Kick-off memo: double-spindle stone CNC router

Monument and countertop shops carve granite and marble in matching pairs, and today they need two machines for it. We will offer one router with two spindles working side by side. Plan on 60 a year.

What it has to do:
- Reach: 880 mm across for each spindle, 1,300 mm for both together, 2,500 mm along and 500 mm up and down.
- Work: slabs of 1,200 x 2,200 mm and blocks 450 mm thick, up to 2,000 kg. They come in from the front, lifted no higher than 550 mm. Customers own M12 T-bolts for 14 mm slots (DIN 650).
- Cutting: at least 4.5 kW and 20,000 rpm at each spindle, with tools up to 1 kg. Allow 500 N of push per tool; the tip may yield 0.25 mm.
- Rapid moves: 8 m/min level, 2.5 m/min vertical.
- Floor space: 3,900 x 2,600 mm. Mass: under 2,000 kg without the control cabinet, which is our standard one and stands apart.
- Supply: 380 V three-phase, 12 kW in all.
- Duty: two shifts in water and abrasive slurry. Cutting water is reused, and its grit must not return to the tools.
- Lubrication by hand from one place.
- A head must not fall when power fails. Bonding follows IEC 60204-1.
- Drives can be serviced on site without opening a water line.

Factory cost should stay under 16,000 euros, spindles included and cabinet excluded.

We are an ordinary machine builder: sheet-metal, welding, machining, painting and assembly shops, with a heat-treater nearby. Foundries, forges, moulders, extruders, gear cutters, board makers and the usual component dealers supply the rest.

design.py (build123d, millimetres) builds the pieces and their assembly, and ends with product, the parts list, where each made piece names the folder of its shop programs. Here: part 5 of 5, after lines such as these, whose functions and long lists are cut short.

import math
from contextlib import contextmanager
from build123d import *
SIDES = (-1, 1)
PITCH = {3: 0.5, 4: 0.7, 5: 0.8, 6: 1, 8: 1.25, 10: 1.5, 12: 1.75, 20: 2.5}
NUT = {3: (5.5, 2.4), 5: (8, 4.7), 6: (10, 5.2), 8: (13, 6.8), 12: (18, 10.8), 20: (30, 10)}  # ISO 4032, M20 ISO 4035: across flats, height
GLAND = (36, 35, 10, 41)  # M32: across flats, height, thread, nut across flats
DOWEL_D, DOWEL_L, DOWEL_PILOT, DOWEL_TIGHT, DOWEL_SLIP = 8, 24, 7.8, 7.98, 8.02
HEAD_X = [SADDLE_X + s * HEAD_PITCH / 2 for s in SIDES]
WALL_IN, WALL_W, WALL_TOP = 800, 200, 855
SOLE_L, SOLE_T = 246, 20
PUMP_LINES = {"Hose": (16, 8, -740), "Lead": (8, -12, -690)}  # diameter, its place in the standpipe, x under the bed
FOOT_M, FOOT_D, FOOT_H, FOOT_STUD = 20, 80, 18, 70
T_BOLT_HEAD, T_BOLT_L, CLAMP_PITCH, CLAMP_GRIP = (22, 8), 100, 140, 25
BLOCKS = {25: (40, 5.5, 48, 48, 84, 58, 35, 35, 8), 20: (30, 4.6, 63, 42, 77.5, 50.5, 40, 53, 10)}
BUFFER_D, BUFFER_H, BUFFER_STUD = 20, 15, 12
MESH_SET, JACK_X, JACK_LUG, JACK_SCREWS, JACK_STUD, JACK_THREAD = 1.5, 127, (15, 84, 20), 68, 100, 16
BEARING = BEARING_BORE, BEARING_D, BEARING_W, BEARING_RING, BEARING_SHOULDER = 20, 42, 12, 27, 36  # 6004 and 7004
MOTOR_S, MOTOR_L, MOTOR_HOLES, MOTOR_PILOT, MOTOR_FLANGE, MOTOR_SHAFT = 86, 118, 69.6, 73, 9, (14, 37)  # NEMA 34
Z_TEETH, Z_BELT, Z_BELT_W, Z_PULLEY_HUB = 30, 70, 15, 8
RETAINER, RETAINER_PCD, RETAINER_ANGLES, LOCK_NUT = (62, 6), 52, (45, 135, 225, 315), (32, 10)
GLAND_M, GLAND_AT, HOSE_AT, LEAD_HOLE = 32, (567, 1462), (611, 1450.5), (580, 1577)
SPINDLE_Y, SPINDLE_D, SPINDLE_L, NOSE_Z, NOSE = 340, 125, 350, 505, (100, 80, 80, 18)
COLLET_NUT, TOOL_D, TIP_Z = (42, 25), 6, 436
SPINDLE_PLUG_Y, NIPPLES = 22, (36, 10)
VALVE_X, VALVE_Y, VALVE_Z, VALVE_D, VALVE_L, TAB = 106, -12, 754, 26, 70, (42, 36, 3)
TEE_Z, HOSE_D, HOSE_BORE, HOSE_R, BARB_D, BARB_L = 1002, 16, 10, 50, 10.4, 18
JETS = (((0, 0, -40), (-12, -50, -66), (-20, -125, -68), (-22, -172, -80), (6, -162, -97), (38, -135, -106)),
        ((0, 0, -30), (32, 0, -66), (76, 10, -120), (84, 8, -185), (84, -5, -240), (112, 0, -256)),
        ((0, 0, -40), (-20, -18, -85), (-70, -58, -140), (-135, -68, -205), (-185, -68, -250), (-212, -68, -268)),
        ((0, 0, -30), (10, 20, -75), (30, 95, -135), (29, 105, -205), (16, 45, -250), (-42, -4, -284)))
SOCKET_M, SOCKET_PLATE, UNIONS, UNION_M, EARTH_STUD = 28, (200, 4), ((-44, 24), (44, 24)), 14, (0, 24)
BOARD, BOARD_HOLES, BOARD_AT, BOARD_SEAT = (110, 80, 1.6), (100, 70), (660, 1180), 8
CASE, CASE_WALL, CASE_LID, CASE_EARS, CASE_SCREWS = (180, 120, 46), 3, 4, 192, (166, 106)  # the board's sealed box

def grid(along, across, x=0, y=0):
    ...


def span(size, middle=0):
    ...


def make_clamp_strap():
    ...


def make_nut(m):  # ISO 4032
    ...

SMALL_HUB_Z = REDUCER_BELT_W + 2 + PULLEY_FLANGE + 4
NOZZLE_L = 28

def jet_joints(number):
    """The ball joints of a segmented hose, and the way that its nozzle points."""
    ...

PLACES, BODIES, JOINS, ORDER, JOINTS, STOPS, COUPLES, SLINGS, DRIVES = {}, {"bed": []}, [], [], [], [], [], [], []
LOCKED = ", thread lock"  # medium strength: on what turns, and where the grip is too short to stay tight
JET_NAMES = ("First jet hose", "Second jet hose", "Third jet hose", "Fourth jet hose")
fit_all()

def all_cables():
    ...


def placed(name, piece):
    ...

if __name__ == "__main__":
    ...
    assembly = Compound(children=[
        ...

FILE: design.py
        *placed("Clamp strap", make_clamp_strap()),  # Clamp strap
        *placed("Nut M12", make_nut(12)),  # Nut M12
    ])

    WHITE, BLUE, BLACK = "#e4e2dc paint", "#14579e paint", "#161616 paint"
    STEEL, SHEET_STEEL, STAINLESS, ALUMINIUM = "mild steel S235", "steel DC01", "stainless steel 304", "aluminium 6061-T6"
    made = [
        (STEEL, WHITE, "Sole plate, Post, Side tube, Cross tube, Top tube, End plate, Leg gusset, Leg flare, Wall panel, Front liner, Rear liner, Front rim, Rear rim, Y rail seat, Y rack seat, Stop lug, Home dog, "
                       "Y chain tray, Socket plate, Beam, Beam pad, Beam end, X rail seat, X rack seat, X chain tray, Left gantry foot, Right gantry foot"),
        (STEEL, BLUE, "Splash guide, Gantry skirt"),
        (STEEL, BLACK, "Y chain arm, X chain arm, Y bellows frame, X bellows frame, Z bellows strip"),
        (STEEL, "zinc steel", "Clamp strap, Heel block, Home flag, Bearing retainer, Jack lug, Switch spacer"),
        (STAINLESS, "stainless steel", "Tray, Drain tray, Tray end, Pump well, Well floor, Standpipe, Drain spigot, Table bearer, Pump bearer"),
        (SHEET_STEEL, BLUE, "Wall cap, Left box hood, Right box hood, Left box side, Right box side, Cover band, Cover lid, Cover tie, Left cover side, Right cover side, Shroud, Shroud lid, Shroud panel, Valve tab"),
        (SHEET_STEEL, BLACK, "Pinion guard"),
        (ALUMINIUM, BLUE, "Saddle, Shelf, Head stay, Z base"),
        (ALUMINIUM, "aluminium", "Reducer housing, Reducer lid, Head plate, Tail block, Nut housing, Spindle clamp"),
        (STEEL, "#d9d6cc paint", "Z plate, Z rib"),
        ("aluminium 6063-T6", "#55585a paint", "Table plank"),
        ("steel C45", "blackened steel", "Pinion shaft"),
        ("rubber NBR", "black rubber", "Z bumper"),
        ("FR4", "green plastic", "Junction board"),
    ]
    pieces = {name: {"folder": name.lower().replace(" ", "_"), "material": material, "finish": finish} for material, finish, names in made for name in names.split(", ")}

    def thread(male, d, pitch, start, end):
        return {"male": male, "d": d, "pitch": pitch, "from": list(start), "to": list(end)}

    def axial(male, d, pitch, start, end):
        return [thread(male, d, pitch, (0, 0, start), (0, 0, end))]

    def buy(what, material, finish, parts, **more):
        """Each part of the unit with its grams, or with its grams and threads."""
        for name, data in parts.items():
            grams, *threads = data if isinstance(data, tuple) else (data,)
            pieces[name] = {"bought": what, "material": material, "finish": finish, "grams": grams, **({"threads": threads[0]} if threads else {}), **more}

    def block_threads(size):
        high, *_, along, across, deep = BLOCKS[size]
        return [thread(False, 6, 1, (x, y, high), (x, y, high - deep)) for x, y in grid(along, across)]

    def set_screw_thread(z):
        return [thread(False, 4, 0.7, (0, 14, z), (0, MOTOR_SHAFT[0] / 2, z))]

    standards = {"Cap screw": "ISO4762", "Button screw": "ISO7380", "Set screw": "ISO4026", "Nut": "ISO4032", "Nyloc nut": "ISO10511", "Washer": "ISO7089"}
    for name in PLACES:
        kind, _, size = name.removesuffix(LOCKED).rpartition(" ")
        if kind in standards and size.startswith("M"):
            pieces[name] = {"bought": f"{standards[kind]} {size}", "finish": "blackened steel" if kind == "Cap screw" else "zinc steel"}
    pieces["Sole plate"]["threads"] = [thread(False, FOOT_M, PITCH[FOOT_M], *[((WALL_W - SOLE_L) / 2, 0, z) for z in span(SOLE_T)])]
    pieces["Dowel"] = {"bought": f"ISO2338 {DOWEL_D}x{DOWEL_L}"}
    pieces.update({f"{name} bearing {ring} ring": {"bought": f"BEARING {size}"} for name, size in (("Pinion", 6004), ("Tail", 6002)) for ring in ("inner", "outer")})
    G_QUARTER = (13.16, 1.337)
    buy("angular contact ball bearing 7004, 20 x 42 x 12, sealed, for pairing", "steel", "steel", {"Thrust bearing inner ring": 22, "Thrust bearing outer ring": 46})
    buy("profile rail 25 x 2940 with two carriages", "steel", "steel", {"Y rail": 9440, "Y block": (510, block_threads(25))})
    buy("profile rail 25 x 1500 with two carriages", "steel", "steel", {"X rail": 4820, "X block": (510, block_threads(25))})
    buy("profile rail 20 x 780 with two flanged carriages", "steel", "steel", {"Z rail": 1720, "Z block": (400, block_threads(20))})
    buy("helical rack and pinion set, module 1.5, 20 teeth, hardened and ground", "steel", "blackened steel", {"Y rack": 7500, "X rack": 2900, "Pinion": 117})
    buy("ball screw SFU 2505 with nut, ends machined", "steel", "steel", {"Ball screw": (2600, axial(True, 20, 1, 2 * BEARING_W - 1, 2 * BEARING_W + LOCK_NUT[1] + 0.5)), "Ball nut": 368})
    buy("bearing lock nut M20 x 1", "steel", "blackened steel", {"Lock nut": (25, axial(False, 20, 1, 0, LOCK_NUT[1]))})
    buy("circlip DIN 471 15 x 1", "spring steel", "blackened steel", {"Circlip": 0.7})
    buy("stud DIN 976 M8 x 100", "steel", "zinc steel", {"Jack stud" + LOCKED: (32, axial(True, 8, PITCH[8], 0, JACK_STUD))})
    buy("parallel key DIN 6885 A 5 x 5 x 25", "steel", "steel", {"Pinion key": 5})
    buy("parallel key DIN 6885 A 6 x 6 x 25", "steel", "steel", {"Pulley key": 7})
    buy("large washer ISO 7093 M6", "steel", "zinc steel", {"Pinion washer": 3})
    buy("stepper motor NEMA 34, 8.5 N m, 48 V 6 A", "steel", BLACK, {"Motor": 3750, "Motor shaft": 70})
    buy("stepper motor NEMA 34, 8.5 N m, 48 V 6 A, with power-off brake 4 N m 24 V 12 W", "steel", BLACK, {"Z motor": 3750, "Z motor shaft": 70, "Z brake": 900})
    buy("timing pulley HTD 5M, 90 teeth, bore 20 with keyway", "aluminium", "aluminium", {"Big pulley": 760})
    buy("timing pulley HTD 5M, 18 teeth, bore 14 with keyway", "steel", "blackened steel", {"Small pulley": (115, set_screw_thread(SMALL_HUB_Z))})
    for name, side in (("Z pulley", "at"), ("Z motor pulley", "away from")):
        buy(f"timing pulley HTD 5M, 30 teeth, bore 14 with keyway, one flange {side} the hub", "aluminium", "aluminium", {name: (85, set_screw_thread(Z_PULLEY_HUB / 2))})
    buy("timing belt HTD 5M 550, 25 wide", "rubber", "black rubber", {"Reducer belt": 55})
    buy("timing belt HTD 5M 350, 15 wide", "rubber", "black rubber", {"Z belt": 21})
    buy("spindle motor 5.5 kW 380 V 11 A, 24000 rpm, water-cooled, labyrinth-sealed, ER25", "stainless steel", "stainless steel",
        {"Spindle": (22400, [thread(True, 24, 1, (0, SPINDLE_PLUG_Y, SPINDLE_L + 4), (0, SPINDLE_PLUG_Y, SPINDLE_L + 20))]), "Spindle shaft": (600, axial(True, 32, 1.5, -20, -2))})
    buy("circular plug, 4 poles, 25 A, keyed, with conduit sleeve", "aluminium", "#8d8f90 paint", {"Spindle plug": (160, axial(False, 24, 1, 0, 16))})
    buy("spring collet ER25, DIN 6499, to clamp a 6 mm shank", "spring steel", "steel", {"Collet": 70})
    buy("collet nut ER25 UM, M32 x 1.5", "steel", "blackened steel", {"Collet nut": (130, axial(False, 32, 1.5, -23, -4))})
    buy("diamond engraving bit, 6 mm shank, 30 degrees", "steel", "steel", {"Engraving bit": 12})
    buy("inductive proximity switch, 18 mm square, 24 V NPN, 5 mm", "ABS", "#b8a888 plastic", {"Home switch": 30})
    buy("rubber buffer 20 x 15 with stud M6", "rubber", "black rubber", {"Buffer": (12, axial(True, 6, 1, 0, -BUFFER_STUD))})
    buy("low levelling foot M20, 80 across, with thin lock nut", "steel", "zinc steel",
        {"Levelling foot": (560, axial(True, FOOT_M, PITCH[FOOT_M], FOOT_H, FOOT_H + FOOT_STUD)), "Foot nut": (36, axial(False, FOOT_M, PITCH[FOOT_M], 0, NUT[FOOT_M][1]))})
    buy("fixed castor, 50 mm nylon wheel", "steel", BLACK, {"Roller fork": 260})
    buy("fixed castor, 50 mm nylon wheel", "PA6", "black plastic", {"Roller wheel": 50})
    buy("T-slot bolt DIN 787 M12 x 14 x 100", "steel", "blackened steel", {"T-bolt": (120, axial(True, 12, PITCH[12], 35, T_BOLT_L))})
    buy("coolant pump 380 V 370 W, self-priming, with 0.15 mm suction strainer, hose barb and thermal protector", "aluminium", "#202124 paint", {"Pump": 6500})
    buy("ball valve G1/4 with hose barb and wing handle", "brass", WHITE, {"Valve": (160, axial(False, *G_QUARTER, 0, 12))})
    buy("ball valve G1/4 with hose barb and wing handle", "aluminium", "#c0281e paint", {"Valve handle": 25})
    buy("hose tee, 10 mm barbs", "brass", "nickel", {"Hose tee": 45})
    buy("water manifold, one inlet and two outlets, 10 mm barbs", "brass", "nickel", {"Water splitter": 320})
    buy("single-ear hose clip for a 16 mm hose", "stainless steel", "stainless steel", {"Hose clip": 2})
    buy("rubber end cap for 50 mm pipe", "rubber EPDM", "black rubber", {"Drain cap": 32})
    buy("rubber cable-entry cap for 50 mm pipe, pierced for 16 and 8 mm", "rubber EPDM", "black rubber", {"Standpipe cap": 31})
    buy("clear water hose 10 x 16, its end on a barb", "TPU", "#b9b6ac plastic", {"Hose end": 2.6})
    buy("cable tie 4.8 x 200", "PA6", "white plastic", {"Cable tie": 1})
    buy("rubber edge trim for 3 mm sheet", "rubber EPDM", "black rubber", {"Edge trim": 9})
    buy("bare ring terminal 6 mm2, M6", "copper", "tin", {"Earth lug": 2.1})
    for name, (d, *_) in PUMP_LINES.items():
        buy(f"rubber-lined steel P-clip for {d} mm, screw M5", "steel", "zinc steel", {name + " P-clip": d / 2 + 2})
    buy("water hose 10 x 16, EPDM", "rubber EPDM", "#8f8f8a plastic", {"Branch hose": 45})
    buy("segmented coolant hose 1/4 inch, G1/4, with round nozzle", "acetal (POM)", "#1b2a78 plastic", {name: (45, axial(True, *G_QUARTER, 0, 12)) for name in JET_NAMES})
    buy("segmented coolant hose 1/4 inch, G1/4, with round nozzle", "acetal (POM)", "#e8902a plastic", {"Nozzle": 3})
    buy("metering oil distributor, five outlets", "brass", "#d9a028 paint", {"Oil manifold": 200})
    buy("metering oil distributor, three outlets", "brass", "#d9a028 paint", {"Y oil manifold": 190})
    buy("hand oiler, 0.3 litre, five ports", "aluminium", "#c9c2a8 plastic", {"Oiler": 550})
    buy("nylon gland M32 x 1.5 with sealing ring, IP68, for 11 to 21 mm", "PA6", "black plastic", {"Conduit gland": (32, axial(True, GLAND_M, 1.5, 0, -GLAND[2]))})
    buy("lock nut M32 x 1.5, nylon", "PA6", "black plastic", {"Conduit gland nut": (5.3, axial(False, GLAND_M, 1.5, 0, 4))})
    buy("rubber grommet for a 35 mm hole, 35 x 28, 1.5 mm panel", "rubber", "black rubber", {"Hose grommet": 5})
    buy("flanged rubber push-in bush for a 20 mm hole, bore 14", "rubber", "black rubber", {"Cable bush": 3})
    buy("rubber grommet for a 10 mm hole, 10 x 7, 1.5 mm panel", "rubber", "black rubber", {"Lead grommet": 0.7})
    for name, rating in (("Spindle", "4 poles, 500 V 25 A, key A"), ("Pump", "4 poles, 500 V 25 A, key B"), ("Motor", "12 poles, 10 A, key A"), ("Control", "12 poles, 10 A, key B")):
        buy(f"circular panel socket M28 with pins and sealed back shell, {rating}", "brass", "nickel", {name + " socket": (70, axial(True, SOCKET_M, 1, 0, -22))})
    buy("panel nut M28 x 1", "brass", "nickel", {"Socket nut": (12, axial(False, SOCKET_M, 1, 0, 4))})
    buy("push-in bulkhead union, 8 mm, M14 x 1", "brass", "nickel", {"Water union": (30, axial(True, UNION_M, 1, 0, -18))})
    buy("panel nut M14 x 1", "brass", "nickel", {"Union nut": (3, axial(False, UNION_M, 1, 0, 4))})
    inserts = [thread(False, 3, PITCH[3], (x, y, top), (x, y, top - 7)) for holes, top in ((CASE_SCREWS, CASE[2]), (BOARD_HOLES, BOARD_SEAT)) for x, y in grid(*holes)]
    buy("flanged box 180 x 120 x 50, IP65, with gasket, brass inserts and eight cable glands", "ABS", "grey plastic", {"Junction box": (200, inserts), "Junction box lid": 90})
    buy("drag chain 35 x 100, R 110, 1.8 m, with end brackets and strain-relief combs", "PA6", "black plastic", {"Y chain": 2900, "Y chain end": 50})
    buy("drag chain 35 x 100, R 110, 0.9 m, with end brackets and strain-relief combs", "PA6", "black plastic", {"X chain": 1500, "X chain end": 50})
    for name, grams in (("Front Y", 800), ("Rear Y", 750), ("Left X", 450), ("Right X", 450), ("Middle", 60), ("Z", 80)):
        buy(f"pleated way cover, coated fabric, {name.lower()}", "fabric", "#0c0c0c fabric", {name + " bellows": grams}, flexible=True)
    buy("white marble blank", "stone", "#ece8dc paint", {"Stone": 10200}, prop=True)
    buy("black granite slab", "stone", "#2c2c2c paint", {"Slab": 11500}, prop=True)

    def jet_flow(number):
        x, side, valve, (joints, last) = HEAD_X[number // 2], SIDES[number % 2], f"valve {number + 1}", jet_joints(number)
        tip = Vector(x + side * VALVE_X, SPINDLE_Y + VALVE_Y, VALVE_Z - TAB[2]) + joints[-1] + last * (NOZZLE_L - 3)
        return {"of": "water", "bar": 2, "in": [x, SPINDLE_Y + VALVE_Y, TEE_Z + BARB_L], "out": list(tip), "open": {valve: 0}, "shut": {valve: 90}, "bore": 3}

    product = {
        "name": "Double-spindle stone CNC router",
        "yearly": 60,
        "pieces": pieces,
        "bodies": BODIES,
        "joins": JOINS,
        "joints": JOINTS,
        "stops": STOPS,
        "couples": COUPLES,
        "slings": SLINGS,
        "drives": DRIVES,
        "tools": [{"on": f"Collet nut-{n}", "at": [x, SPINDLE_Y, TIP_Z], "payload_kg": 1} for n, x in enumerate(HEAD_X, 1)],
        # The cabinet stands apart, with the isolator, a 30 mA earth-leakage breaker and a breaker for each circuit; all arrive at the six sockets on the left wall.
        # 380 V, 400 Hz, 11 A from each of two 7.5 kW inverters: one spindle each, by a spindle socket and a screened 4 x 2.5 cable with earth.
        # 48 V, 30 A: five stepper drivers of 7.2 A, by a screened 4 x 1.5 cable each: left Y, right Y and X on the first motor socket, Z1 and Z2 on the second.
        # 380 V, 50 Hz, 1 A: the pump's contactor, by the pump socket and a 4 x 1 cable with earth.
        # 24 V, 2 A: by the control socket and a 12 x 0.34 trunk to the junction board in its sealed box. Its fuse feeds five home switches (10 mA), whose signals go to five inputs
        # of the motion card. It also feeds the card's two brake relays, which switch the plus side of each Z brake (0.5 A): a leak or a broken lead lets it close.
        # Earth: the cabinet's lead goes under the nut of the stud between the water unions; 6 mm2 leads bond gantry and saddle to it, and a 2.5 mm2 lead in each conduit bonds its slide.
        # The stop button on the cabinet drops the contactor before the inverters, the 48 V supply and the pump, and opens both brake relays.
        # Water: the pump lifts it from the well in the tray to the splitter on the shelf, and on to each head's tee and valves. A chiller beside the cabinet feeds the two unions.
        # Oil: from the oiler on the left skirt to a distributor at each end of the beam, one on the shelf and one on each slide; from these to all 16 blocks, 3 pinions and 2 ball nuts.
        "cables": all_cables(),
        "order": ORDER,
        "show": [
            {"move": {"z1": 250, "z2": 250}, "seconds": 0.8},
            {"move": {"y": 1300, "x": 300}, "seconds": 1.4},
            {"move": {"y": -60, "x": -110}, "seconds": 1.4},
            {"move": {"z1": -1, "z2": -1, "spindle 1": 1800, "spindle 2": 1800}, "seconds": 0.8},
            {"move": {"x": 110, "spindle 1": 3600, "spindle 2": 3600}, "seconds": 0.7, "steady": True},
            {"move": {"y": 0, "spindle 1": 4680, "spindle 2": 4680}, "seconds": 0.4, "steady": True},
            {"move": {"x": 0, "z1": 0, "z2": 0, "spindle 1": 6120, "spindle 2": 6120}, "seconds": 0.5, "steady": True},
        ],
        "carries": [{"on": [f"Table plank-{k}" for k in range(1, 5)], "newtons": 20000}],
        "spec": {"grams": 1500000,
                 "volts": 380, "watts": 12000, "flows": [jet_flow(number) for number in range(len(JETS))]},
    }
